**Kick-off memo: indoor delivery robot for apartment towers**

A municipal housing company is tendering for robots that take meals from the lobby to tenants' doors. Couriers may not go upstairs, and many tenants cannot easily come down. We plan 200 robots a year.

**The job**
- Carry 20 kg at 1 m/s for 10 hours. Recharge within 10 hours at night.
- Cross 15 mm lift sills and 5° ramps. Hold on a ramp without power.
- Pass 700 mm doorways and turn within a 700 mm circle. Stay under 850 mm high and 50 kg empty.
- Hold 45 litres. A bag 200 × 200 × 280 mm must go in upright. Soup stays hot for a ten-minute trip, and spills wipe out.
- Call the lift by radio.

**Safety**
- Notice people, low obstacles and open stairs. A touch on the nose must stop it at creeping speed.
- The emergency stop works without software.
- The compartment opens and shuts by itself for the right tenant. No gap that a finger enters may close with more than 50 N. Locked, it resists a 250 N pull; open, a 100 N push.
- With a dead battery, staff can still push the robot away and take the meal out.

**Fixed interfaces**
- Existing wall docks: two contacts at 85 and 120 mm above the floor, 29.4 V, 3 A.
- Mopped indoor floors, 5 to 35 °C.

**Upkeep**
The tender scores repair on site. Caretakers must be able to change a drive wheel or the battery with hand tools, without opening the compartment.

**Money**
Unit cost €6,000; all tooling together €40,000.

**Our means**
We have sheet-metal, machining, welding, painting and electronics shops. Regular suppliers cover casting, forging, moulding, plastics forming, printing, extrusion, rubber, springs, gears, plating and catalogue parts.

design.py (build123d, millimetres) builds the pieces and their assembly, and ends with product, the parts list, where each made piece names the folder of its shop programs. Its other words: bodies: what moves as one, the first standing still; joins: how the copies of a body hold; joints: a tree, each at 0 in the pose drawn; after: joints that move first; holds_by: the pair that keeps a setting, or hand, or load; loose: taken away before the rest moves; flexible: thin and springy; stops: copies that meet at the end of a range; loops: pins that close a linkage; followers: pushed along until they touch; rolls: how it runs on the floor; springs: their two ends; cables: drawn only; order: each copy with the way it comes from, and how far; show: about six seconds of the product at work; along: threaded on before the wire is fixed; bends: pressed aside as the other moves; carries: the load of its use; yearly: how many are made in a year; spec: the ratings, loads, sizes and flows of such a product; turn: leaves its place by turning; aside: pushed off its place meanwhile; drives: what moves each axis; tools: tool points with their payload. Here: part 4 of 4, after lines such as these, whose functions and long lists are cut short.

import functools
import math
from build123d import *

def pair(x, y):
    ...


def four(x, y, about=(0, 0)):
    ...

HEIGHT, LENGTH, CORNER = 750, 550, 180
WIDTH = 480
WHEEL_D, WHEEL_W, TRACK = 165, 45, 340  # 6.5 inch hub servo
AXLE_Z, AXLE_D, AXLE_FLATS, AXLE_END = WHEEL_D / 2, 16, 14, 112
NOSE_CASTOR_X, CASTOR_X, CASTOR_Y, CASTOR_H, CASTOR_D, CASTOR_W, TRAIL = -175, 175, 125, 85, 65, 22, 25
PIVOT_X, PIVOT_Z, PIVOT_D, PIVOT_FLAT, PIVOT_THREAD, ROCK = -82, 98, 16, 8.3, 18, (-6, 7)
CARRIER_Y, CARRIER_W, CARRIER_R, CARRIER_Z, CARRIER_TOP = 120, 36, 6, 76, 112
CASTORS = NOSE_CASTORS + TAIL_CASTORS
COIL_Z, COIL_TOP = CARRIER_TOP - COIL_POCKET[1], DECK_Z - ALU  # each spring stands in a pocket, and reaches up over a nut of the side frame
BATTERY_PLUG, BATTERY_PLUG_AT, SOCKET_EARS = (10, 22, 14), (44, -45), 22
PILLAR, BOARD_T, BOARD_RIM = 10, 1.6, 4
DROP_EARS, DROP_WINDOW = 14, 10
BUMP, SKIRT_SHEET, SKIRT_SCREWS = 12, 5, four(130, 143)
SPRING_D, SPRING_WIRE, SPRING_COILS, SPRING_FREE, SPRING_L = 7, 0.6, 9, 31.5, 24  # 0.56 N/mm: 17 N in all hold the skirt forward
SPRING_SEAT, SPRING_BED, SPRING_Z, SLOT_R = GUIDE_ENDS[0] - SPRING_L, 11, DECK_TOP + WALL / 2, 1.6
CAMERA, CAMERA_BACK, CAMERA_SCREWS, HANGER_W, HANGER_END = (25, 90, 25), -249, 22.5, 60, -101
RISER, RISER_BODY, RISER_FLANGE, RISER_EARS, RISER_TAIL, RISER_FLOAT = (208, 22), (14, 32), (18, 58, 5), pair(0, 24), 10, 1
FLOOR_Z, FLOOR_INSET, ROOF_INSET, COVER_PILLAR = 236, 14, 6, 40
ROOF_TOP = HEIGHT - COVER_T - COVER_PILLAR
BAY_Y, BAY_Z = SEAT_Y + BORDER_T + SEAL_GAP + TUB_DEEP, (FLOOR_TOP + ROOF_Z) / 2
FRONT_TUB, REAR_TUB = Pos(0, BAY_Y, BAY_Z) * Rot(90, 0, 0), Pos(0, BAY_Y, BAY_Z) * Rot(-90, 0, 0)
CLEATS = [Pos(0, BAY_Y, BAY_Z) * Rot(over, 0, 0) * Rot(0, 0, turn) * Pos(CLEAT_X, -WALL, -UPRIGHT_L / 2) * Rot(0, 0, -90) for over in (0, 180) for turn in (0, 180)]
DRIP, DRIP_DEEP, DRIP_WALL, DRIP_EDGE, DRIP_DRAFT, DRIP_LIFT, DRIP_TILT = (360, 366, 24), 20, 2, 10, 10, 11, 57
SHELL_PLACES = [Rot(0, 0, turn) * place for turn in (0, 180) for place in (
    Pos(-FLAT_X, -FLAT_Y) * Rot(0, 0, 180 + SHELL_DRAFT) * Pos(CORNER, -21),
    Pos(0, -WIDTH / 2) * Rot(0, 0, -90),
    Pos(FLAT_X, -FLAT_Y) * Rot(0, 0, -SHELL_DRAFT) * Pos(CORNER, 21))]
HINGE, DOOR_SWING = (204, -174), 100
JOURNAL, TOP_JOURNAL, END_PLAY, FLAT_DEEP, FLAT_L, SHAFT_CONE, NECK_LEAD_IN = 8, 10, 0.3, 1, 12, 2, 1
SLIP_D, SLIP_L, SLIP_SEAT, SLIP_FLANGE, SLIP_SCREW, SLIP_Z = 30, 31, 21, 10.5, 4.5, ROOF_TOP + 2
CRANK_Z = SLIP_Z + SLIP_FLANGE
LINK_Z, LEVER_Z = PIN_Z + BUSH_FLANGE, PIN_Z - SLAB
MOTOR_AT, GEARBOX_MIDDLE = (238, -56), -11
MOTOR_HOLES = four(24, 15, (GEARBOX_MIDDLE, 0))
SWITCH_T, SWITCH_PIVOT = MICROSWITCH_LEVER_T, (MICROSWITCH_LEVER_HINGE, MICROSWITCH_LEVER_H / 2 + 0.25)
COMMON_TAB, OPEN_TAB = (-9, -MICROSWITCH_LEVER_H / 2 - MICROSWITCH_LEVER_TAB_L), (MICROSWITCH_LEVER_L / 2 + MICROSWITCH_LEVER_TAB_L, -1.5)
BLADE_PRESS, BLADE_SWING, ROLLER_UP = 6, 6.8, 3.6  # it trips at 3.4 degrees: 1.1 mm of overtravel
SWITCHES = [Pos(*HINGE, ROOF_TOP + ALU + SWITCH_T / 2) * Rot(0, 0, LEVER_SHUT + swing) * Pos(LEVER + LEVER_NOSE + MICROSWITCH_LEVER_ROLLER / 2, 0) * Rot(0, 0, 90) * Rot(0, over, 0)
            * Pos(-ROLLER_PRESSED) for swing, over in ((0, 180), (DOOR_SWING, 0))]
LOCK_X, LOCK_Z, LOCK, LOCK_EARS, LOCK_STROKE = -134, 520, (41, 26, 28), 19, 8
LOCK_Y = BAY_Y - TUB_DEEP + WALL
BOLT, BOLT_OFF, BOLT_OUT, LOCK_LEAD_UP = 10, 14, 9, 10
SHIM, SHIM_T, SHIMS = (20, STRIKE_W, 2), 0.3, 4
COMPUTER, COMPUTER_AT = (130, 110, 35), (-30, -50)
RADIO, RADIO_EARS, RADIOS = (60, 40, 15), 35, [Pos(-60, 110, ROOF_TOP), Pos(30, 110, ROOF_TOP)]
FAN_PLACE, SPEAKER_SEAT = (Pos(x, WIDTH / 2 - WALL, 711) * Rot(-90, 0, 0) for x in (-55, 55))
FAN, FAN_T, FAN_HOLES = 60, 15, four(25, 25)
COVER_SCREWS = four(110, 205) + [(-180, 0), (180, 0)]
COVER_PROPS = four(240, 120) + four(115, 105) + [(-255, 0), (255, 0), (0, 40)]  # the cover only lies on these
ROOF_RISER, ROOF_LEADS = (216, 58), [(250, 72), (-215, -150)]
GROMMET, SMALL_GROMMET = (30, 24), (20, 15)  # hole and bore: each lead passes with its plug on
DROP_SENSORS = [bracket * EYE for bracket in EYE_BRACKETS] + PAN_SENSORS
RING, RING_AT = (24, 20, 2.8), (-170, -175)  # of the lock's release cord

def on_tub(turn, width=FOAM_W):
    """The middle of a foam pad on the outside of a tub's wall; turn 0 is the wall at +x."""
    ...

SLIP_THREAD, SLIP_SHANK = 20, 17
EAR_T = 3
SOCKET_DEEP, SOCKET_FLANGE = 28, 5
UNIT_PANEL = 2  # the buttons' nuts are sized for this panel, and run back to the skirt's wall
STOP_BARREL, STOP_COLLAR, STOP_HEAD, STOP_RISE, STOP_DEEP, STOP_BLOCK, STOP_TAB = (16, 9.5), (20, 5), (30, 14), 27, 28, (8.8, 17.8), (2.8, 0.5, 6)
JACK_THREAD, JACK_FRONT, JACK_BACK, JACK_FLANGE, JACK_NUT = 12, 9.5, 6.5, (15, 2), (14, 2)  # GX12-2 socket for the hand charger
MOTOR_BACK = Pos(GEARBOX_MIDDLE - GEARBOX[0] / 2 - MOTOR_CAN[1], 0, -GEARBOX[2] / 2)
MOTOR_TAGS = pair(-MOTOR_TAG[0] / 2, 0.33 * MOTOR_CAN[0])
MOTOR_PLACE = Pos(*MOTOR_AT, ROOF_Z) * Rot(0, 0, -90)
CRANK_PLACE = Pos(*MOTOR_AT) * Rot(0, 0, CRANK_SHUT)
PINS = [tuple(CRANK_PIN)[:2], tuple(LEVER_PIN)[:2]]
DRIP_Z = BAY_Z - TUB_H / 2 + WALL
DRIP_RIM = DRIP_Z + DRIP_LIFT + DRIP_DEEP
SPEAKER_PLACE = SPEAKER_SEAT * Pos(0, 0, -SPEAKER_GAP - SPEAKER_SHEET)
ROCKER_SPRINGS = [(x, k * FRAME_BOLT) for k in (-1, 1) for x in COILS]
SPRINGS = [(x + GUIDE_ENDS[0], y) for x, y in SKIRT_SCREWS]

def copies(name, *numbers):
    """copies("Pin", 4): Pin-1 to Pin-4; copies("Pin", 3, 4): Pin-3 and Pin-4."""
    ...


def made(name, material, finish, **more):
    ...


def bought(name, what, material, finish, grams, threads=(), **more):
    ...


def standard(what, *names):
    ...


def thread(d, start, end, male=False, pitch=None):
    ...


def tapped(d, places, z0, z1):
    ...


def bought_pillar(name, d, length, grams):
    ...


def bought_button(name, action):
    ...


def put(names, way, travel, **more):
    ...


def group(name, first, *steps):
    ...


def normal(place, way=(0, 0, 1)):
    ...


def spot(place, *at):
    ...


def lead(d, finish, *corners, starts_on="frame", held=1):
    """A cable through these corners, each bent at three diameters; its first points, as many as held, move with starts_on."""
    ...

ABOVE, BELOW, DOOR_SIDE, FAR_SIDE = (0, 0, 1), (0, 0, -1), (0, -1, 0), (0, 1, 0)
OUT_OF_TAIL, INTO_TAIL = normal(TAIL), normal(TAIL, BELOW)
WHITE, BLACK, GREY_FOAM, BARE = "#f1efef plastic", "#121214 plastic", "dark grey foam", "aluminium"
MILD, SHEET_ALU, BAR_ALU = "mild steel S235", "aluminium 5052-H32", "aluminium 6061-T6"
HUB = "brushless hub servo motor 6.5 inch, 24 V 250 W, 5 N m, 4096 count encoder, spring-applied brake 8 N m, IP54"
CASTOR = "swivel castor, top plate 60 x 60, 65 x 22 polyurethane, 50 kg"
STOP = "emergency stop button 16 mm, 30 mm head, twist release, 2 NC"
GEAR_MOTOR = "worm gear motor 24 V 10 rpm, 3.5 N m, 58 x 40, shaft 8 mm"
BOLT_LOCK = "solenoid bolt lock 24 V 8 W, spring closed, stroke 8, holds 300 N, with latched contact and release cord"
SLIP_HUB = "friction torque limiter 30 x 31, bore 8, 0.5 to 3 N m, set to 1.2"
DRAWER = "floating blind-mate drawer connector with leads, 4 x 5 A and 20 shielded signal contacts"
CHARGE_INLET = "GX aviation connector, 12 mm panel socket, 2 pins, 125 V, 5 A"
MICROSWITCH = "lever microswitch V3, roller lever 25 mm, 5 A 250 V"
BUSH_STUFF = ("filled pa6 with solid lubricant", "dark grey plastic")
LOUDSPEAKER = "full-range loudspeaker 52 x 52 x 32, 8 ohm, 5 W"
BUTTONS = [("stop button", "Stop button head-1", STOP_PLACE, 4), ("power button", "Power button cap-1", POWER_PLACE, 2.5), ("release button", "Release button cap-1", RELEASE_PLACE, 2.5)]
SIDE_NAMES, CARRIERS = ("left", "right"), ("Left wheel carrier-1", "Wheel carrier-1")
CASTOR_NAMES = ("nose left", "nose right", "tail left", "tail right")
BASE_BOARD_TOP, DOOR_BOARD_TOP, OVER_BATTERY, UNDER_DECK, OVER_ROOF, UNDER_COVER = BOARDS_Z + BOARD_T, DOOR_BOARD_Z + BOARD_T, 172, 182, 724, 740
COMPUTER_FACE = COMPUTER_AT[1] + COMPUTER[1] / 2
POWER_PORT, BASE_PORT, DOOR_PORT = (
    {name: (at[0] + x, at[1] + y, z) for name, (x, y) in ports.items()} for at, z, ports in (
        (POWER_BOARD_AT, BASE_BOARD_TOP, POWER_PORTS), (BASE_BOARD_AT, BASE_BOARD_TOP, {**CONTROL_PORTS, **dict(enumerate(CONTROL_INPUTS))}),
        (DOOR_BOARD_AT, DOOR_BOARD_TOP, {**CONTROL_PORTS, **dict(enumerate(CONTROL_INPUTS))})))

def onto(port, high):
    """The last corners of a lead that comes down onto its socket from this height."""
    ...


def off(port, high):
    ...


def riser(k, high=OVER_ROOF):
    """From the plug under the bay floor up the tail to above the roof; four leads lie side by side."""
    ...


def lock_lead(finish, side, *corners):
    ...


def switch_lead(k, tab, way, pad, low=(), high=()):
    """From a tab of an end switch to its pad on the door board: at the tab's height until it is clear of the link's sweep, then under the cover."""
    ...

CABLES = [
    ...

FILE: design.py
    lead(4.5, "black rubber", *riser(0, UNDER_COVER), (165, 0, UNDER_COVER), *onto(DOOR_PORT["supply"], UNDER_COVER)),
    lead(4, "blue rubber", *riser(1), (14, 55, OVER_ROOF), (14, COMPUTER_FACE, 720)),
    lead(4, "blue rubber", *riser(2), (-14, 61, OVER_ROOF), (-14, COMPUTER_FACE, 720)),
    lead(4, "grey rubber", *riser(3, 734), (140, 66, 734), *onto(DOOR_PORT["bus"], 734)),
    *[lead(2, colour, spot(MOTOR_PLACE * MOTOR_BACK, 2 * x, y), spot(MOTOR_PLACE * MOTOR_BACK, 2 * x - 7, y), (ROOF_LEADS[0][0] + k, ROOF_LEADS[0][1] + k, 684),
           (ROOF_LEADS[0][0] + k, ROOF_LEADS[0][1] + k, UNDER_COVER), (59 - 2 * k, 92 + k, 735), *onto((DOOR_PORT["motor"][0] - k, DOOR_PORT["motor"][1] - 2 - 2 * k, DOOR_BOARD_TOP), 733))
      for (x, y), colour, k in zip(MOTOR_TAGS, ("red rubber", "black rubber"), (1, -1))],
    lock_lead("black rubber", 1.3, (42, -100, 736), (42, -44, 736), *onto(DOOR_PORT["lock"], 736)),
    lock_lead("grey rubber", -1.3, (88, -110, UNDER_COVER), *onto(DOOR_PORT[2], UNDER_COVER)),
    switch_lead(0, COMMON_TAB, (0, -1), 2, low=[(144, -97)]),
    switch_lead(0, OPEN_TAB, (1, 0), 1, low=[(202, -92), (138, -92)]),
    switch_lead(1, COMMON_TAB, (0, -1), 2, high=[(130, -88)]),
    switch_lead(1, OPEN_TAB, (1, 0), 1),
    lead(4, "black rubber", *off(DOOR_PORT["link"], 730), (COMPUTER_AT[0] + COMPUTER[0] / 2, DOOR_PORT["link"][1], 730)),
    *[lead(3, "blue rubber", spot(place, 0, -RADIO[1] / 2, 7), spot(place, 0, COMPUTER_FACE - 110, 7)) for place in RADIOS],
    lead(2.5, "red rubber", spot(FAN_PLACE, 0, -FAN / 2 + 1, -FAN_T), spot(FAN_PLACE, 0, -FAN / 2 + 1, -60), (-45, 100, 727), (-45, COMPUTER_FACE, 727)),
    *[lead(1.5, colour, spot(SPEAKER_PLACE, 3 * k, -21, -19.5), spot(SPEAKER_PLACE, 3 * k, -21, -50), (26 + 2 * k, 140, 730), (26 + 2 * k, COMPUTER_FACE, 730))
      for colour, k in (("red rubber", 1), ("black rubber", -1))],
    # With no power the bay opens by this cord, which runs in a sheath from the bolt to a ring under the top cover.
    lead(2.5, "white plastic", (LOCK_X - 19, LOCK_Y + BOLT_OFF, LOCK_Z), (-207, LOCK_Y + BOLT_OFF, LOCK_Z), (-207, LOCK_Y + BOLT_OFF, 630), (ROOF_LEADS[1][0] - 1.5, ROOF_LEADS[1][1], 675),
         (ROOF_LEADS[1][0] - 1.5, ROOF_LEADS[1][1], 718), (RING_AT[0] - 25, RING_AT[1], 712), (RING_AT[0] - RING[0] / 2, RING_AT[1], ROOF_TOP + RING[2] / 2), starts_on="bolt"),
]


def share(name, k, each, start=0):
    """The copies of the left side (k = 0) or the right (k = 1)."""
    return copies(name, start + k * each + 1, start + (k + 1) * each)


def castor(n):
    return [put([f"Castor {part}-{n}" for part in ("plate", "fork", "wheel")], BELOW, 90), put(share("Castor screw", n - 1, 4), BELOW, 15)]


def side_steps(k):
    """A side frame and a carrier, each built aside, go onto their end of the pivot shaft."""
    side, out, inward = SIDE_NAMES[k], (0, 2 * k - 1, 0), (0, 1 - 2 * k, 0)
    return [group(f"{side} frame", f"Side frame-{k + 1}", put(share("Frame nut", k, 2), ABOVE, 10), put(share("Frame nut", k, 5, 4), BELOW, 10), put(share("Buffer nut", k, 2), inward, 10),
                  put(share("Buffer pin", k, 2), out, 20), put(share("Buffer screw", k, 2), out, 35), put(share("Buffer", k, 2), out, 30)),
            put(f"@{side} frame", out, 80),
            group(f"{side} carrier", CARRIERS[k], put(f"Guide bush-{2 * k + 1}", inward, 15), put(f"Guide bush-{2 * k + 2}", out, 15), *castor(k + 1)),
            put(f"@{side} carrier", out, 80), put(f"Pivot washer-{k + 1}", out, 10), put(f"Pivot screw-{k + 1}", out, 20), put(share("Rocker spring", k, 2), out, 70)]


def eye_steps(k):
    return [group(f"{SIDE_NAMES[k]} eye", f"Sensor bracket-{k + 1}", put(f"Drop sensor-{k + 1}", normal(DROP_SENSORS[k], (1, 0, 0)), 45),
                  put(share("Drop sensor screw", k, 2), normal(DROP_SENSORS[k], BELOW), 10)),
            put(f"@{SIDE_NAMES[k]} eye", ABOVE, 20)]


def shell_steps(k):
    return [put(f"Shell {part}-{n + 1}", normal(SHELL_PLACES[n], (-1, 0, 0)), 20) for part in ("lug", "foot") for n in range(3 * k, 3 * k + 3)]


def drawn_apart(tub_place, name, turn):
    return put(name, normal(tub_place * on_tub(turn)), 30)


DOOR_LEAF = ["Door carrier-1", *copies("Door stud", 4), "Strike-1", *copies("Strike stud", 2), *copies("Strike shim", SHIMS), *copies("Strike nut", 2),
             "Door foam-1", "Door liner-1", "Door panel-1"]
FOAMS = [(FRONT_TUB, "Wall foam-1", 90), (FRONT_TUB, "Wall foam-2", 180), (FRONT_TUB, "Floor foam-1", 270), (FRONT_TUB, "Hinge foam-1", 0),
         (REAR_TUB, "Wall foam-3", 0), (REAR_TUB, "Wall foam-4", 180), (REAR_TUB, "Wall foam-5", 270), (REAR_TUB, "Floor foam-2", 90)]

product = {
    "name": "Indoor meal-delivery robot",
    "yearly": 200,
    "pieces": {
        **made("Skirt", "ABS", WHITE), **made("Door shell", "ABS", WHITE), **made("Far shell", "ABS", WHITE), **made("Top cover", "ABS", WHITE),
        **made("Black plate", "ABS", BLACK), **made("Border", "ABS", BLACK), **made("Door panel", "PC", "#2e3550 plastic"),
        **made("Tail pad", "PA12", "#f1efef paint"), **made("Charging bar", "brass C360", "nickel"),
        **made("Pan", MILD, "black paint"), **made("Castor bridge", MILD, "zinc steel"), **made("Deck", SHEET_ALU, BARE),
        **made("Battery tray", MILD, "zinc steel"), **made("Battery strap", MILD, "zinc steel"), **made("Battery pad", "foam", GREY_FOAM),
        **made("Camera hanger", MILD, "zinc steel"), **made("Standoff", BAR_ALU, BARE), **made("Gap post", BAR_ALU, "black anodised aluminium"),
        **made("Side frame", SHEET_ALU, BARE), **made("Pivot shaft", "stainless steel 303", "stainless steel"), **made("Buffer", "rubber EPDM", "black rubber"),
        **made("Spring", "spring steel", "steel"), **made("Rocker spring", "spring steel", "steel"), **made("Skirt guide", "PA12", BLACK),
        **made("Sensor bracket", MILD, "zinc steel"), **made("Strike shim", "stainless steel 304", "stainless steel"),
        **made("Wheel carrier", BAR_ALU, BARE), **made("Left wheel carrier", BAR_ALU, BARE), **made("Axle cap", BAR_ALU, BARE),
        **made("Bay floor", SHEET_ALU, BARE), **made("Roof", SHEET_ALU, BARE), **made("Upright", "aluminium 6063-T6", BARE),
        **made("Front tub", "ABS", "light grey plastic"), **made("Rear tub", "ABS", "light grey plastic"), **made("Cleat", MILD, "zinc steel"),
        **made("Wall foam", "foam", GREY_FOAM), **made("Floor foam", "foam", GREY_FOAM), **made("Hinge foam", "foam", GREY_FOAM),
        **made("Back foam", "foam", GREY_FOAM), **made("Door foam", "foam", GREY_FOAM), **made("Door seal", "foam", "black foam"),
        **made("Bag hook", "PA12", "grey plastic"), **made("Drip tray", "PP", "white plastic"), **made("Door liner", "ABS", "light grey plastic"),
        **made("Shell lug", SHEET_ALU, BARE), **made("Shell foot", SHEET_ALU, BARE),
        **made("Door carrier", SHEET_ALU, BARE), **made("Strike", MILD, "zinc steel"), **made("Lock bracket", MILD, "zinc steel"), **made("Swan neck", BAR_ALU, BARE),
        **made("Hinge shaft", "stainless steel 303", "stainless steel"), **made("Door lever", BAR_ALU, BARE), **made("Door crank", "stainless steel 304", "stainless steel"),
        **made("Stop arm", BAR_ALU, BARE), **made("Switch plate", SHEET_ALU, BARE), **made("Hinge hood", "PA12", "grey paint"),
        **made("Door link", MILD, "zinc steel"), **made("Power board", "FR4", "green"), **made("Control board", "FR4", "green"),
        **bought("Hub stator", HUB, "steel and copper", "steel", 2250), **bought("Hub rotor", HUB, "aluminium", "dark grey paint", 1150),
        **bought("Tyre", HUB, "rubber", "black rubber", 300),
        **bought("Castor plate", CASTOR, "zinc steel", "zinc steel", 86), **bought("Castor fork", CASTOR, "zinc steel", "zinc steel", 120),
        **bought("Castor wheel", CASTOR, "polyurethane", "dark grey plastic", 80),
        **bought("Battery", "lithium-ion battery pack 25.2 V 25 Ah with protection board, thermistor, 30 A fuse and blind-mate plug", "lithium cells in plastic", "blue plastic", 5000),
        **bought("Battery socket", "floating blind-mate battery socket, keyed, 2 pole 40 A", "pbt", "black plastic", 22, tapped(4, pair(0, SOCKET_EARS), 0, SOCKET_FLANGE)),
        **bought("Reserve battery", "NiMH battery pack 24 V 0.7 Ah with self-resetting fuse, in a flanged case 110 x 48 x 23", "NiMH cells in plastic", "green plastic", 270),
        **bought("Body socket", f"{DRAWER}, socket", "pbt", "black plastic", 26, tapped(4, RISER_EARS, 0, RISER_FLANGE[2])),
        **bought("Body plug", f"{DRAWER}, plug", "pbt", "black plastic", 24, tapped(4, RISER_EARS, 0, RISER_FLANGE[2])),
        **bought("Wheel driver", "two-channel servo motor driver 24 V 2 x 15 A, CAN, 12 V logic supply, enable input", "aluminium", "black paint", 430),
        **bought("Computer", "fanless embedded computer 12 V 15 W with Wi-Fi, inertial unit and audio", "aluminium", "dark grey paint", 650),
        **bought("Modem", "4G modem module 5 V 2 W, USB, with antenna", "plastic", "black plastic", 45),
        **bought("Lift radio", "LoRa radio module 5 V 0.5 W, USB, with antenna", "plastic", "black plastic", 40),
        **bought("Lidar", "360 degree lidar 5 V 1.2 W, 12 m, 56 x 56 x 41", "plastic", "black plastic", 110, tapped(2.5, four(21.5, 21.5), 0, 6)),
        **bought("Depth camera", "stereo depth camera 5 V 2 W, USB, 90 x 25 x 25", "aluminium", "dark grey paint", 72, tapped(3, [(-CAMERA_SCREWS, 0), (CAMERA_SCREWS, 0)], 0, 5)),
        **bought("Drop sensor", "infrared time-of-flight distance switch 5 V 0.1 W, 4 degree beam, 2 m, 20 x 12", "plastic", "black plastic", 5,
                 tapped(2.5, [(-DROP_EARS, 0), (DROP_EARS, 0)], 0, EAR_T)),
        **bought("Bumper strip", "pressure-sensitive safety edge 24 x 10 with a self-adhesive channel for 3 mm sheet", "rubber", "black rubber", 36),
        **bought("Cover seal", "self-adhesive closed-cell silicone sponge strip 3 x 6", "silicone foam", "white foam", 9),
        **bought("Fan", "axial fan 60 x 60 x 15, 12 V 1.5 W, 28 m3/h", "pbt, glass-filled", "black plastic", 41),
        **bought("Speaker frame", LOUDSPEAKER, "zinc steel", "zinc steel", 67), **bought("Speaker magnet", LOUDSPEAKER, "hard ferrite", "black ferrite", 37),
        **bought("Speaker cone", LOUDSPEAKER, "paper", "black paper", 1.4, flexible=True), **bought("Speaker tags", LOUDSPEAKER, "tinned brass on fibre board", "tin", 0.4),
        **bought("Stop button body", STOP, "pa6", "#c8a070 plastic", 5, [thread(16, (0, 0, -STOP_BARREL[1]), (0, 0, -0.5), True, 1)]),
        **bought("Stop button nut", STOP, "pa6", "grey plastic", 1.5, [thread(16, (0, 0, -5.9), (0, 0, -UNIT_PANEL), pitch=1)]),
        **bought("Stop button head", STOP, "pa6", "#b01c26 plastic", 6), **bought("Stop button contacts", STOP, "pa6", "grey plastic", 5),
        **bought_button("Power button", "latching"), **bought_button("Release button", "latching"),
        **bought("Ring terminal", "ring terminal M3, 1.5 mm2", "tinned copper", "tin", 0.6),
        **bought("Door gearbox", GEAR_MOTOR, "zinc alloy", "zinc alloy", 230, tapped(4, MOTOR_HOLES, 0, -6)), **bought("Door motor", GEAR_MOTOR, "nickel steel", "nickel", 160),
        **bought("Door motor tags", GEAR_MOTOR, "brass", "brass", 0.22), **bought("Door motor shaft", GEAR_MOTOR, "steel", "steel", 18.7),
        **bought("Lock case", BOLT_LOCK, "zinc steel", "zinc steel", 110, [thread(3, (-26, 0, z), (-26, 5, z)) for z in (-LOCK_EARS, LOCK_EARS)]),
        **bought("Lock bolt", BOLT_LOCK, "steel", "steel", 30),
        **bought("Release ring", "split key ring 24, inside 20, wire 2 x 1.4, 6.8 kg", "spring steel", "nickel", 2.9),
        **bought("End switch", MICROSWITCH, "pbt", "black plastic", 6.1), **bought("End switch lever", MICROSWITCH, "stainless steel 304", "stainless steel", 0.84),
        **bought("Guide bush", "flanged plain bush 16 x 18 x 12, flange 24, plastic", *BUSH_STUFF, 1.22),
        **bought("Pivot washer", "large or penny washer ISO7093 M8, 24 x 2, zinc steel", "steel", "zinc steel", 6.2),
        **bought("Post washer", "thick washer DIN7349 M6, 17 x 3, zinc steel", "steel", "zinc steel", 4.6),
        **bought("Buffer pin", "aluminium round spacer M6 x 20, plain, outside 12", "aluminium", BARE, 4.4),
        **bought("Speaker spacer", "round spacer M3 x 3, bore 3.2, outside 6, nylon", "pa6", "white plastic", 0.07),
        **bought("Hinge bush", "flanged plain bush 8 x 10 x 5.5, flange 15, plastic", *BUSH_STUFF, 0.4),
        **bought("Top bush", "flanged plain bush 10 x 12 x 7, flange 18, plastic", *BUSH_STUFF, 0.6),
        **bought("Slip hub", SLIP_HUB, "steel", "blackened steel", 85, [thread(SLIP_THREAD, (0, 0, SLIP_SHANK), (0, 0, SLIP_L), True, 1),
                                                                       thread(5, (-SLIP_D / 2, 0, SLIP_SCREW), (-JOURNAL / 2, 0, SLIP_SCREW))]),
        **bought("Slip hub nut", SLIP_HUB, "steel", "blackened steel", 40, [thread(SLIP_THREAD, (0, 0, 9), (0, 0, 16), pitch=1)]),
        **bought("Cross pin", "slotted spring pin ISO 8752 5 x 24, heavy duty, 17.54 kN", "spring steel", "oiled spring steel", 2.2),
        **bought("Link bush", "flanged plain bush 5 x 7 x 5, flange 11, plastic", *BUSH_STUFF, 0.2),
        **bought("Link pin", "shoulder screw 5 x 6, M4, 12.9", "alloy steel 12.9", "blackened steel", 3.4, [thread(4, (0, 0, 0), (0, 0, -8), True)]),
        **{name: {"bought": f"quick-fit rubber grommet with a tapered lip, {hole} x {bore}, for {panel} mm plate", "material": "rubber", "finish": "black rubber", "grams": grams, "flexible": True}
           for name, hole, bore, panel, grams in (("Roof grommet", *GROMMET, 5, 3.2), ("Small grommet", *SMALL_GROMMET, 5, 1.8))},
        **bought_pillar("Board pillar", 3, PILLAR, 2.23), **bought_pillar("Hanger pillar", 4, PILLAR, 3.5), **bought_pillar("Cover pillar", 4, COVER_PILLAR, 14.4),
        **bought("Charging socket", CHARGE_INLET, "zinc alloy, nickel plated", "nickel", 6, [thread(JACK_THREAD, (0, 0, 0), (0, 0, JACK_FRONT), True, 1)]),
        **bought("Socket nut", CHARGE_INLET, "brass, nickel plated", "nickel", 1, [thread(JACK_THREAD, (0, 0, UNIT_PANEL), (0, 0, UNIT_PANEL + JACK_NUT[1]), pitch=1)]),
        **standard("ISO2338 5x10", "Dowel"),
        # all screws in metal threads are set with medium thread locker
        **standard("CLINCH M6", "Bridge nut", "Castor nut", "Strap nut", "Tray nut", "Frame nut", "Buffer nut"), **standard("CLINCH M4", "Driver nut", "Hanger nut", "Skirt nut"),
        **standard("ISO7380 M8x16", "Pivot screw"), **standard("ISO7380 M6x10", "Strap screw", "Tray screw"), **standard("ISO7380 M6x12", "Bridge screw", "Castor screw", "Frame screw"),
        **standard("ISO7380 M6x16", "Upright screw", "Post screw"), **standard("ISO7380 M6x30", "Buffer screw"),
        **standard("ISO7380 M4x8", "Computer screw", "Hanger screw", "Lug screw", "Driver screw", "Reserve screw", "Socket screw"), **standard("ISO7380 M4x6", "Bracket screw"),
        **standard("ISO7380 M4x10", "Cleat screw", "Motor screw", "Plug screw"), **standard("ISO7380 M4x12", "Flange screw"), **standard("ISO7380 M4x16", "Skirt screw"), **standard("ISO7380 M4x25", "Fan screw"),
        **standard("ISO7380 M2.5x6", "Drop sensor screw"), **standard("ISO7380 M3x6", "Board screw", "Camera screw", "Radio screw"),
        **standard("ISO7380 M3x8", "Switch plate screw"), **standard("ISO7380 M3x10", "Bar screw", "Lock screw"), **standard("ISO7380 M3x12", "Speaker screw"),
        **standard("ISO7380 M3x14", "Switch screw"), **standard("ISO4026 M3x16", "Bar stud"), **standard("ISO4032 M3", "Bar nut"), **standard("ISO10511 M3", "Speaker nut"),
        **standard("ISO4762 M6x20", "Cap screw"), **standard("ISO4762 M6x120", "Post bolt"), **standard("ISO4762 M6x16", "Short post bolt"), **standard("ISO4762 M2.5x6", "Lidar screw"),
        **standard("ISO4762 M6x12", "Door stop"), **standard("ISO7040 M6", "Door stop nut"), **standard("STUD M4x20", "Door stud"), **standard("ISO10511 M4", "Door nut", "Link nut", "Fan nut", "Strike nut"),
        **standard("STUD M4x16", "Strike stud"), **standard("ISO10642 M4x12", "Cover screw"), **standard("TAPPING 2.9x9.5", "Hook screw"),
        **standard("ISO4026 M5x12", "Hub set screw"), **standard("BEARING 688", "Crank bearing outer", "Crank bearing inner"),
    },
    "bodies": {
        "frame": ["Pan-1"],
        **{f"{side} carrier": [CARRIERS[k], f"Axle cap-{k + 1}", f"Hub stator-{k + 1}", *share("Cap screw", k, 4), *share("Guide bush", k, 2), f"Castor plate-{k + 1}", *share("Castor screw", k, 4)]
           for k, side in enumerate(SIDE_NAMES)},
        **{f"{side} wheel": [f"Hub rotor-{k + 1}", f"Tyre-{k + 1}"] for k, side in enumerate(SIDE_NAMES)},
        **{f"{name} {part}": [f"Castor {part}-{k + 1}"] for k, name in enumerate(CASTOR_NAMES) for part in ("fork", "wheel")},
        "skirt": ["Skirt-1", "Tail pad-1", *copies("Charging bar", 2), *copies("Bar screw", 2), *copies("Bar stud", 2), *copies("Bar nut", 4), *copies("Ring terminal", 2),
                  *[f"Stop button {part}-1" for part in ("body", "nut", "contacts")], *[f"{name} button{part}-1" for name in ("Power", "Release") for part in ("", " nut")],
                  "Charging socket-1", "Socket nut-1"],
        "door": ["Hinge shaft-1", *copies("Swan neck", 2), "Stop arm-1", *copies("Cross pin", 4), "Door lever-1", "Link pin-2", *DOOR_LEAF, *copies("Door nut", 4)],
        "crank": ["Door motor shaft-1", "Crank bearing inner-1", "Slip hub-1", "Slip hub nut-1", "Hub set screw-1", "Door crank-1", "Link pin-1", "Link nut-1"],
        "link": ["Door link-1", *copies("Link bush", 2)],
        "bolt": ["Lock bolt-1"],
        "tray": ["Drip tray-1"],
        **{name: [copy] for name, copy, _, _ in BUTTONS},
        "shut blade": ["End switch lever-1"],
        "open blade": ["End switch lever-2"],
    },
    "joins": [
        *[[part, sheet, "press"] for name, count, sheet in (
            ("Bridge nut", 6, "Castor bridge-1"), ("Castor nut", 8, "Castor bridge-1"), ("Strap nut", 2, "Battery strap-1"), ("Tray nut", 4, "Pan-1"), ("Driver nut", 4, "Pan-1"),
            ("Hanger nut", 4, "Camera hanger-1"), ("Skirt nut", 4, "Deck-1"), ("Door stud", 4, "Door carrier-1"), ("Strike stud", 2, "Door carrier-1")) for part in copies(name, count)],
        *[[part, host, "press"] for k in (0, 1) for host, parts in (
            (f"Side frame-{k + 1}", share("Frame nut", k, 2) + share("Frame nut", k, 5, 4) + share("Buffer nut", k, 2)),
            (CARRIERS[k], share("Guide bush", k, 2))) for part in parts],
        *[[pin, part, "press"] for pin, hub in zip(copies("Cross pin", 4), [*copies("Swan neck", 2), "Stop arm-1", "Door lever-1"]) for part in (hub, "Hinge shaft-1")],
        *[[f"Buffer-{k}", f"Buffer pin-{k}", "press"] for k in range(1, 5)],
        *[[dowel, "Bay floor-1", "press"] for dowel in copies("Dowel", 6)],
        *[[b, "Door link-1", "press"] for b in copies("Link bush", 2)],
        ["Hinge bush-1", "Bay floor-1", "press"], ["Top bush-1", "Roof-1", "press"], ["Crank bearing outer-1", "Roof-1", "press"],
        *[[hood, "Front tub-1", "glue"] for hood in copies("Hinge hood", 2)], ["Lock bracket-1", "Front tub-1", "glue"],
        ["Battery pad-1", "Battery strap-1", "glue"], ["Bumper strip-1", "Pan-1", "glue"], ["Front tub-1", "Rear tub-1", "glue"],
        *[[name, "Front tub-1" if place is FRONT_TUB else "Rear tub-1", "glue"] for place, name, _ in FOAMS], ["Back foam-1", "Rear tub-1", "glue"],
        ["Door foam-1", "Door carrier-1", "glue"], ["Door liner-1", "Door foam-1", "glue"], ["Door panel-1", "Door carrier-1", "glue"], ["Cover seal-1", "Top cover-1", "glue"],
        ["Border-1", "Door shell-1", "glue"], *[[seal, "Border-1", "glue"] for seal in copies("Door seal", 2)],
        *[[f"Shell {part}-{n + 1}", "Door shell-1" if n < 3 else "Far shell-1", "glue"] for part in ("lug", "foot") for n in range(6)],
        *[[g, "Roof-1", "snap"] for g in ("Roof grommet-1", *copies("Small grommet", 2))],
    ],
    "joints": [
        *[joint for side, k in zip(SIDE_NAMES, (-1, 1)) for joint in (
            {"name": f"{side} suspension", "type": "hinge", "on": "frame", "moves": f"{side} carrier", "at": [PIVOT_X, k * CARRIER_Y, PIVOT_Z], "axis": [0, -1, 0], "range": list(ROCK),
             "holds_by": "load"},
            {"name": f"{side} wheel", "type": "hinge", "on": f"{side} carrier", "moves": f"{side} wheel", "at": [0, k * TRACK / 2, AXLE_Z], "axis": [0, -1, 0]})],
        *[joint for name, body, (x, y) in zip(CASTOR_NAMES, ("left carrier", "right carrier", "frame", "frame"), CASTORS) for joint in (
            {"name": f"{name} swivel", "type": "hinge", "on": body, "moves": f"{name} fork", "at": [x, y, CASTOR_H], "axis": [0, 0, 1]},
            {"name": f"{name} castor", "type": "hinge", "on": f"{name} fork", "moves": f"{name} wheel", "at": [x + TRAIL, y, CASTOR_D / 2], "axis": [0, -1, 0]})],
        {"name": "bumper", "type": "slide", "on": "frame", "moves": "skirt", "at": [*SKIRT_SCREWS[0], SPRING_Z], "axis": [1, 0, 0], "range": [0, BUMP]},
        {"name": "latch", "type": "slide", "on": "frame", "moves": "bolt", "at": [LOCK_X, LOCK_Y + BOLT_OFF, LOCK_Z], "axis": [-1, 0, 0], "range": [0, LOCK_STROKE]},
        {"name": "door", "type": "hinge", "on": "frame", "moves": "door", "at": [*HINGE, BAY_Z], "axis": [0, 0, 1], "range": [0, DOOR_SWING], "after": {"latch": LOCK_STROKE}},
        {"name": "crank", "type": "hinge", "on": "frame", "moves": "crank", "at": [*MOTOR_AT, CRANK_Z], "axis": [0, 0, 1]},
        {"name": "link", "type": "hinge", "on": "crank", "moves": "link", "at": [*PINS[0], LINK_Z], "axis": [0, 0, 1]},
        {"name": "tray", "type": "slide", "on": "frame", "moves": "tray", "at": [0, BAY_Y, DRIP_Z], "axis": [0, 0, 1], "range": [0, 50], "loose": True},  # lifted out to be washed
        *[{"name": f"{name} press", "type": "slide", "on": "skirt", "moves": name, "at": spot(place, 0, 0, 0), "axis": INTO_TAIL, "range": [0, stroke]} for name, _, place, stroke in BUTTONS],
        *[{"name": f"{end} switch", "type": "hinge", "on": "frame", "moves": f"{end} blade", "at": spot(place, *SWITCH_PIVOT), "axis": normal(place, BELOW),
           "range": [-pressed, BLADE_SWING - pressed]} for end, place, pressed in zip(("shut", "open"), SWITCHES, (BLADE_PRESS, 0))],
    ],
    "loops": [{"between": ["link", "door"], "at": [*PINS[1], LINK_Z], "axis": [0, 0, 1]}],
    "stops": [
        *[{"joint": f"{side} suspension", "at": at, "between": [CARRIERS[k], buffer]} for k, side in enumerate(SIDE_NAMES) for at, buffer in zip(ROCK, share("Buffer", k, 2))],
        *[{"joint": "bumper", "at": at, "between": ["Skirt-1", "Skirt guide-1"]} for at in (0, BUMP)],
        *[{"joint": "latch", "at": at, "between": ["Lock bolt-1", "Lock case-1"]} for at in (0, LOCK_STROKE)],
        {"joint": "door", "at": DOOR_SWING, "between": ["Stop arm-1", "Door stop-1"]},
    ],
    "springs": [
        *[{"copy": f"Spring-{k + 1}", "from": ["frame", [x, y, SPRING_Z]], "to": ["skirt", [x - SPRING_L, y, SPRING_Z]]} for k, (x, y) in enumerate(SPRINGS)],
        *[{"copy": f"Rocker spring-{k + 1}", "from": [f"{SIDE_NAMES[y > 0]} carrier", [x, y, COIL_Z]], "to": ["frame", [x, y, COIL_TOP]]} for k, (x, y) in enumerate(ROCKER_SPRINGS)],
    ],
    "bends": [["Bumper strip-1", "Skirt-1"]],
    "followers": [{"joint": f"{end} switch", "between": [lever, "Door lever-1"], "toward": -1} for end, lever in zip(("shut", "open"), copies("End switch lever", 2))],
    "drives": [
        *[{"joint": f"{side} wheel", "by": [f"Hub stator-{k + 1}", f"Hub rotor-{k + 1}"], "rated": 5, "peak": 12, "speed": 700, "brake": True} for k, side in enumerate(SIDE_NAMES)],
        {"joint": "door", "by": ["Door gearbox-1", "Door motor shaft-1"], "rated": 1.4, "peak": 1.4, "speed": 42, "brake": True},
        {"joint": "latch", "by": ["Lock case-1", "Lock bolt-1"], "rated": 5, "peak": 8, "speed": 40},
    ],
    "rolls": {"along": [-1, 0, 0], "wheels": [*[[f"{side} wheel", f"Tyre-{k + 1}"] for k, side in enumerate(SIDE_NAMES)],
                                               *[[f"{name} castor", f"Castor wheel-{k + 1}"] for k, name in enumerate(CASTOR_NAMES)]]},
    "tools": [{"on": "Front tub-1", "at": [0, BAY_Y, DRIP_Z], "payload_kg": 20}],
    "carries": [{"on": ["Front tub-1", "Rear tub-1"], "newtons": 200}],
    "cables": CABLES,
    "order": [
        {"put": ["Pan-1"]},
        put(copies("Tray nut", 4), ABOVE, 10), put(copies("Driver nut", 4), BELOW, 10), put("Bumper strip-1", (-1, 0, 0), 40),
        put("Wheel driver-1", ABOVE, 40), put(copies("Driver screw", 4), ABOVE, 12), put(copies("Drop sensor", 3, 6), ABOVE, 20), put(copies("Drop sensor screw", 5, 12), BELOW, 10),

        group("bridge", "Castor bridge-1", put(copies("Bridge nut", 6) + copies("Castor nut", 8), ABOVE, 10), *castor(3), *castor(4), put(copies("Board pillar", 8), ABOVE, 10),
              put(["Power board-1", "Control board-1"], ABOVE, 100), put(copies("Board screw", 8), ABOVE, 10),
              put("Reserve battery-1", (-1, 0, 0), 30), put(copies("Reserve screw", 2), (-1, 0, 0), 30)),
        put("@bridge", ABOVE, 100), put(copies("Bridge screw", 6), BELOW, 15), put(copies("Standoff", 2), ABOVE, 20),
        group("running gear", "Pivot shaft-1", *side_steps(0), *side_steps(1)),
        put("@running gear", ABOVE, 200), put(copies("Frame screw", 4), BELOW, 15),
        group("deck", "Deck-1", put(copies("Skirt nut", 4), BELOW, 10), put("Body socket-1", ABOVE, 20), put(copies("Socket screw", 3, 4), BELOW, 10), put("Battery socket-1", BELOW, 20),
              group("camera", "Camera hanger-1", put(copies("Hanger nut", 4), BELOW, 10), put("Depth camera-1", (-1, 0, 0), 20), put(copies("Camera screw", 2), (1, 0, 0), 10),
                    put(copies("Hanger pillar", 4), ABOVE, 12), put("Lidar-1", ABOVE, 20), put(copies("Lidar screw", 4), BELOW, 10)),
              put("@camera", BELOW, 45), put(copies("Hanger screw", 4) + copies("Socket screw", 2), ABOVE, 10)),
        put("@deck", ABOVE, 70), put(copies("Frame screw", 5, 14), ABOVE, 15),
        group("skirt", "Skirt-1", put("Charging socket-1", INTO_TAIL, 20), put("Socket nut-1", OUT_OF_TAIL, 20), put("Tail pad-1", OUT_OF_TAIL, 20), put(copies("Charging bar", 2), OUT_OF_TAIL, 20),
              *[put(names, INTO_TAIL, 20) for names in (copies("Bar screw", 2) + copies("Bar stud", 2), copies("Bar nut", 2), copies("Ring terminal", 2), copies("Bar nut", 3, 4))],
              put(["Stop button body-1", "Stop button head-1"], OUT_OF_TAIL, 60), put("Stop button nut-1", INTO_TAIL, 20), put("Stop button contacts-1", INTO_TAIL, 20),
              *[put([f"{name} button-1", f"{name} button cap-1"], OUT_OF_TAIL, 80) for name in ("Power", "Release")],
              put(["Power button nut-1", "Release button nut-1"], INTO_TAIL, 40)),
        put("@skirt", ABOVE, 220), put(copies("Skirt guide", 4), ABOVE, 10), put(copies("Spring", 4), ABOVE, 10), put("Black plate-1", ABOVE, 50), put(copies("Skirt screw", 4), ABOVE, 12),
        group("floor", "Bay floor-1", put([*copies("Dowel", 6), "Hinge bush-1"], ABOVE, 15), put("Body plug-1", BELOW, 20), put(copies("Plug screw", 2), ABOVE, 12),
              put(copies("Upright", 4), ABOVE, 20), put(copies("Upright screw", 4), BELOW, 20), put(copies("Gap post", 4), BELOW, 20), put(copies("Post screw", 4), ABOVE, 20)),
        put("@floor", ABOVE, 50),
        put(copies("Post washer", 2), BELOW, 70), put(copies("Post bolt", 2) + copies("Short post bolt", 2), BELOW, 180),  # with these four out, the whole body lifts off the base and unplugs itself
        group("bay", "Front tub-1", put(["Lock case-1", "Lock bolt-1"], FAR_SIDE, 200), put("Lock bracket-1", (-1, 0, 0), 60), put(copies("Lock screw", 2), DOOR_SIDE, 12),
              put(copies("Hinge hood", 2), (1, 0, 0), 30),
              group("rear tub", "Rear tub-1", put(copies("Bag hook", 2), DOOR_SIDE, 200), put(copies("Hook screw", 4), FAR_SIDE, 12), put("Back foam-1", FAR_SIDE, 20)),
              put("@rear tub", FAR_SIDE, 20),
              *[step for k, place in enumerate(CLEATS) for step in (put(f"Cleat-{k + 1}", normal(place, (1, 0, 0)), 20),
                                                                     put(copies("Flange screw", 2 * k + 1, 2 * k + 2), normal(place, (-1, 0, 0)), 12))],
              *[drawn_apart(*pad) for pad in FOAMS]),
        put("@bay", ABOVE, 480), put(copies("Cleat screw", 2), ABOVE, 10),
        {"put": copies("Swan neck", 2), "path": [[-100, 0, 0], [0, -170, 0]]},
        group("shaft", "Hinge shaft-1", put("Stop arm-1", ABOVE, 50), put("Cross pin-3", (1, 0, 0), 35)), put("@shaft", ABOVE, 480),
        group("roof", "Roof-1", put(["Top bush-1", "Door stop-1"], BELOW, 15), put(["Door stop nut-1", "Roof grommet-1", *copies("Small grommet", 2)], ABOVE, 10),
              put(["Crank bearing outer-1", "Crank bearing inner-1"], ABOVE, 10),
              put(["Door gearbox-1", "Door motor-1", "Door motor tags-1", "Door motor shaft-1"], BELOW, 20), put(copies("Motor screw", 4), ABOVE, 10)),
        put("@roof", ABOVE, 60), put(copies("Upright screw", 5, 8) + copies("Cleat screw", 3, 4), ABOVE, 20),
        put(copies("Cross pin", 2), (1, 0, 0), 35),  # with the shaft in both bushes, and a setting bar across the feet of the swan necks
        put("Door lever-1", ABOVE, 30), put("Cross pin-4", (1, 0, 0), 35),
        put("Slip hub-1", ABOVE, 35), put("Hub set screw-1", normal(CRANK_PLACE, (-1, 0, 0)), 15),
        put("Link nut-1", ABOVE, 30), put("Door crank-1", ABOVE, 30), put("Slip hub nut-1", ABOVE, 25),
        put(copies("Switch plate", 2), ABOVE, 30), put(copies("Switch plate screw", 4), ABOVE, 12),
        *[put([f"End switch-{k}", f"End switch lever-{k}"], ABOVE, 30) for k in (1, 2)], put(copies("Switch screw", 4), ABOVE, 16),
        group("link", "Door link-1", put(copies("Link bush", 2), BELOW, 10)), put("@link", ABOVE, 20), put(copies("Link pin", 2), ABOVE, 20),
        *eye_steps(0), *eye_steps(1), put(copies("Bracket screw", 4), ABOVE, 10),
        put(copies("Board pillar", 9, 12) + copies("Cover pillar", len(COVER_SCREWS + COVER_PROPS)), ABOVE, 12),
        put(["Control board-2", "Computer-1", "Modem-1", "Lift radio-1", "Release ring-1"], ABOVE, 50),
        put(copies("Board screw", 9, 12) + copies("Computer screw", 4) + copies("Radio screw", 4), ABOVE, 25),
        group("door shell", "Door shell-1", put("Border-1", FAR_SIDE, 250), put("Door seal-1", DOOR_SIDE, 40), put("Door seal-2", FAR_SIDE, 220), *shell_steps(0)),
        {"put": ["@door shell"], "path": [[0, 0, 7], [0, -260, 0]]},
        group("far shell", "Far shell-1", *shell_steps(1), put(copies("Fan screw", 4) + copies("Speaker screw", 4), FAR_SIDE, 30), put(["Fan-1", *copies("Speaker spacer", 4)], DOOR_SIDE, 30),
              put([f"Speaker {part}-1" for part in ("frame", "magnet", "cone", "tags")], DOOR_SIDE, 30), put(copies("Fan nut", 4) + copies("Speaker nut", 4), DOOR_SIDE, 15)),
        {"put": ["@far shell"], "path": [[0, 0, 7], [0, 260, 0]]},
        put(copies("Lug screw", 6), ABOVE, 10),
        {"put": ["Drip tray-1"], "turn": {"at": [DRIP[0] / 2 - DRIP_EDGE, BAY_Y, DRIP_RIM], "axis": [0, 1, 0], "angle": DRIP_TILT}, "path": [[-87, 0, 0], [0, 0, 53], [0, -440, 0]]},
        group("door", "Door carrier-1", put(copies("Door stud", 4) + copies("Strike stud", 2), DOOR_SIDE, 25),
              *[put(part, FAR_SIDE, 20) for part in (*copies("Strike shim", SHIMS), "Strike-1", copies("Strike nut", 2))],
              put("Door foam-1", FAR_SIDE, 20), put("Door liner-1", FAR_SIDE, 20), put("Door panel-1", DOOR_SIDE, 40)),
        put("@door", DOOR_SIDE, 80, aside={"Lock bolt-1": [-LOCK_STROKE, 0, 0]}),
        {"put": copies("Door nut", 4), "path": [[0, 8, 0], [-60, 0, 0], [0, -100, 0]], "aside": {part: [0, -200, 0] for part in DOOR_LEAF}},
        group("cover", "Top cover-1", put("Cover seal-1", ABOVE, 10)), put("@cover", ABOVE, 20), put(copies("Cover screw", 6), ABOVE, 14),
        *[step for k in (0, 1) for step in (put([f"Hub stator-{k + 1}", f"Hub rotor-{k + 1}", f"Tyre-{k + 1}"], BELOW, 150), put(f"Axle cap-{k + 1}", BELOW, 70),
                                            put(share("Cap screw", k, 4), BELOW, 70))],
        group("battery", "Battery tray-1", put("Battery-1", ABOVE, 40),
              group("strap", "Battery strap-1", put(copies("Strap nut", 2), ABOVE, 10), put("Battery pad-1", BELOW, 130)),
              put("@strap", ABOVE, 140), put(copies("Strap screw", 2), BELOW, 15)),
        put("@battery", BELOW, 150), put(copies("Tray screw", 4), BELOW, 15),
    ],
    "show": [
        {"move": {"roll": 500}, "seconds": 2},
        {"move": {"latch": LOCK_STROKE}, "seconds": 0.3},
        {"move": {"door": DOOR_SWING}, "seconds": 1.6},
        {"move": {"door": 0}, "seconds": 1.6},
        {"move": {"latch": 0}, "seconds": 0.3},
        {"move": {"roll": 900}, "seconds": 1.5},
    ],
    "spec": {"size": [None, WIDTH, HEIGHT], "grams": 41000, "volts": 25.2, "watts": 49, "run_hours": 10},
}
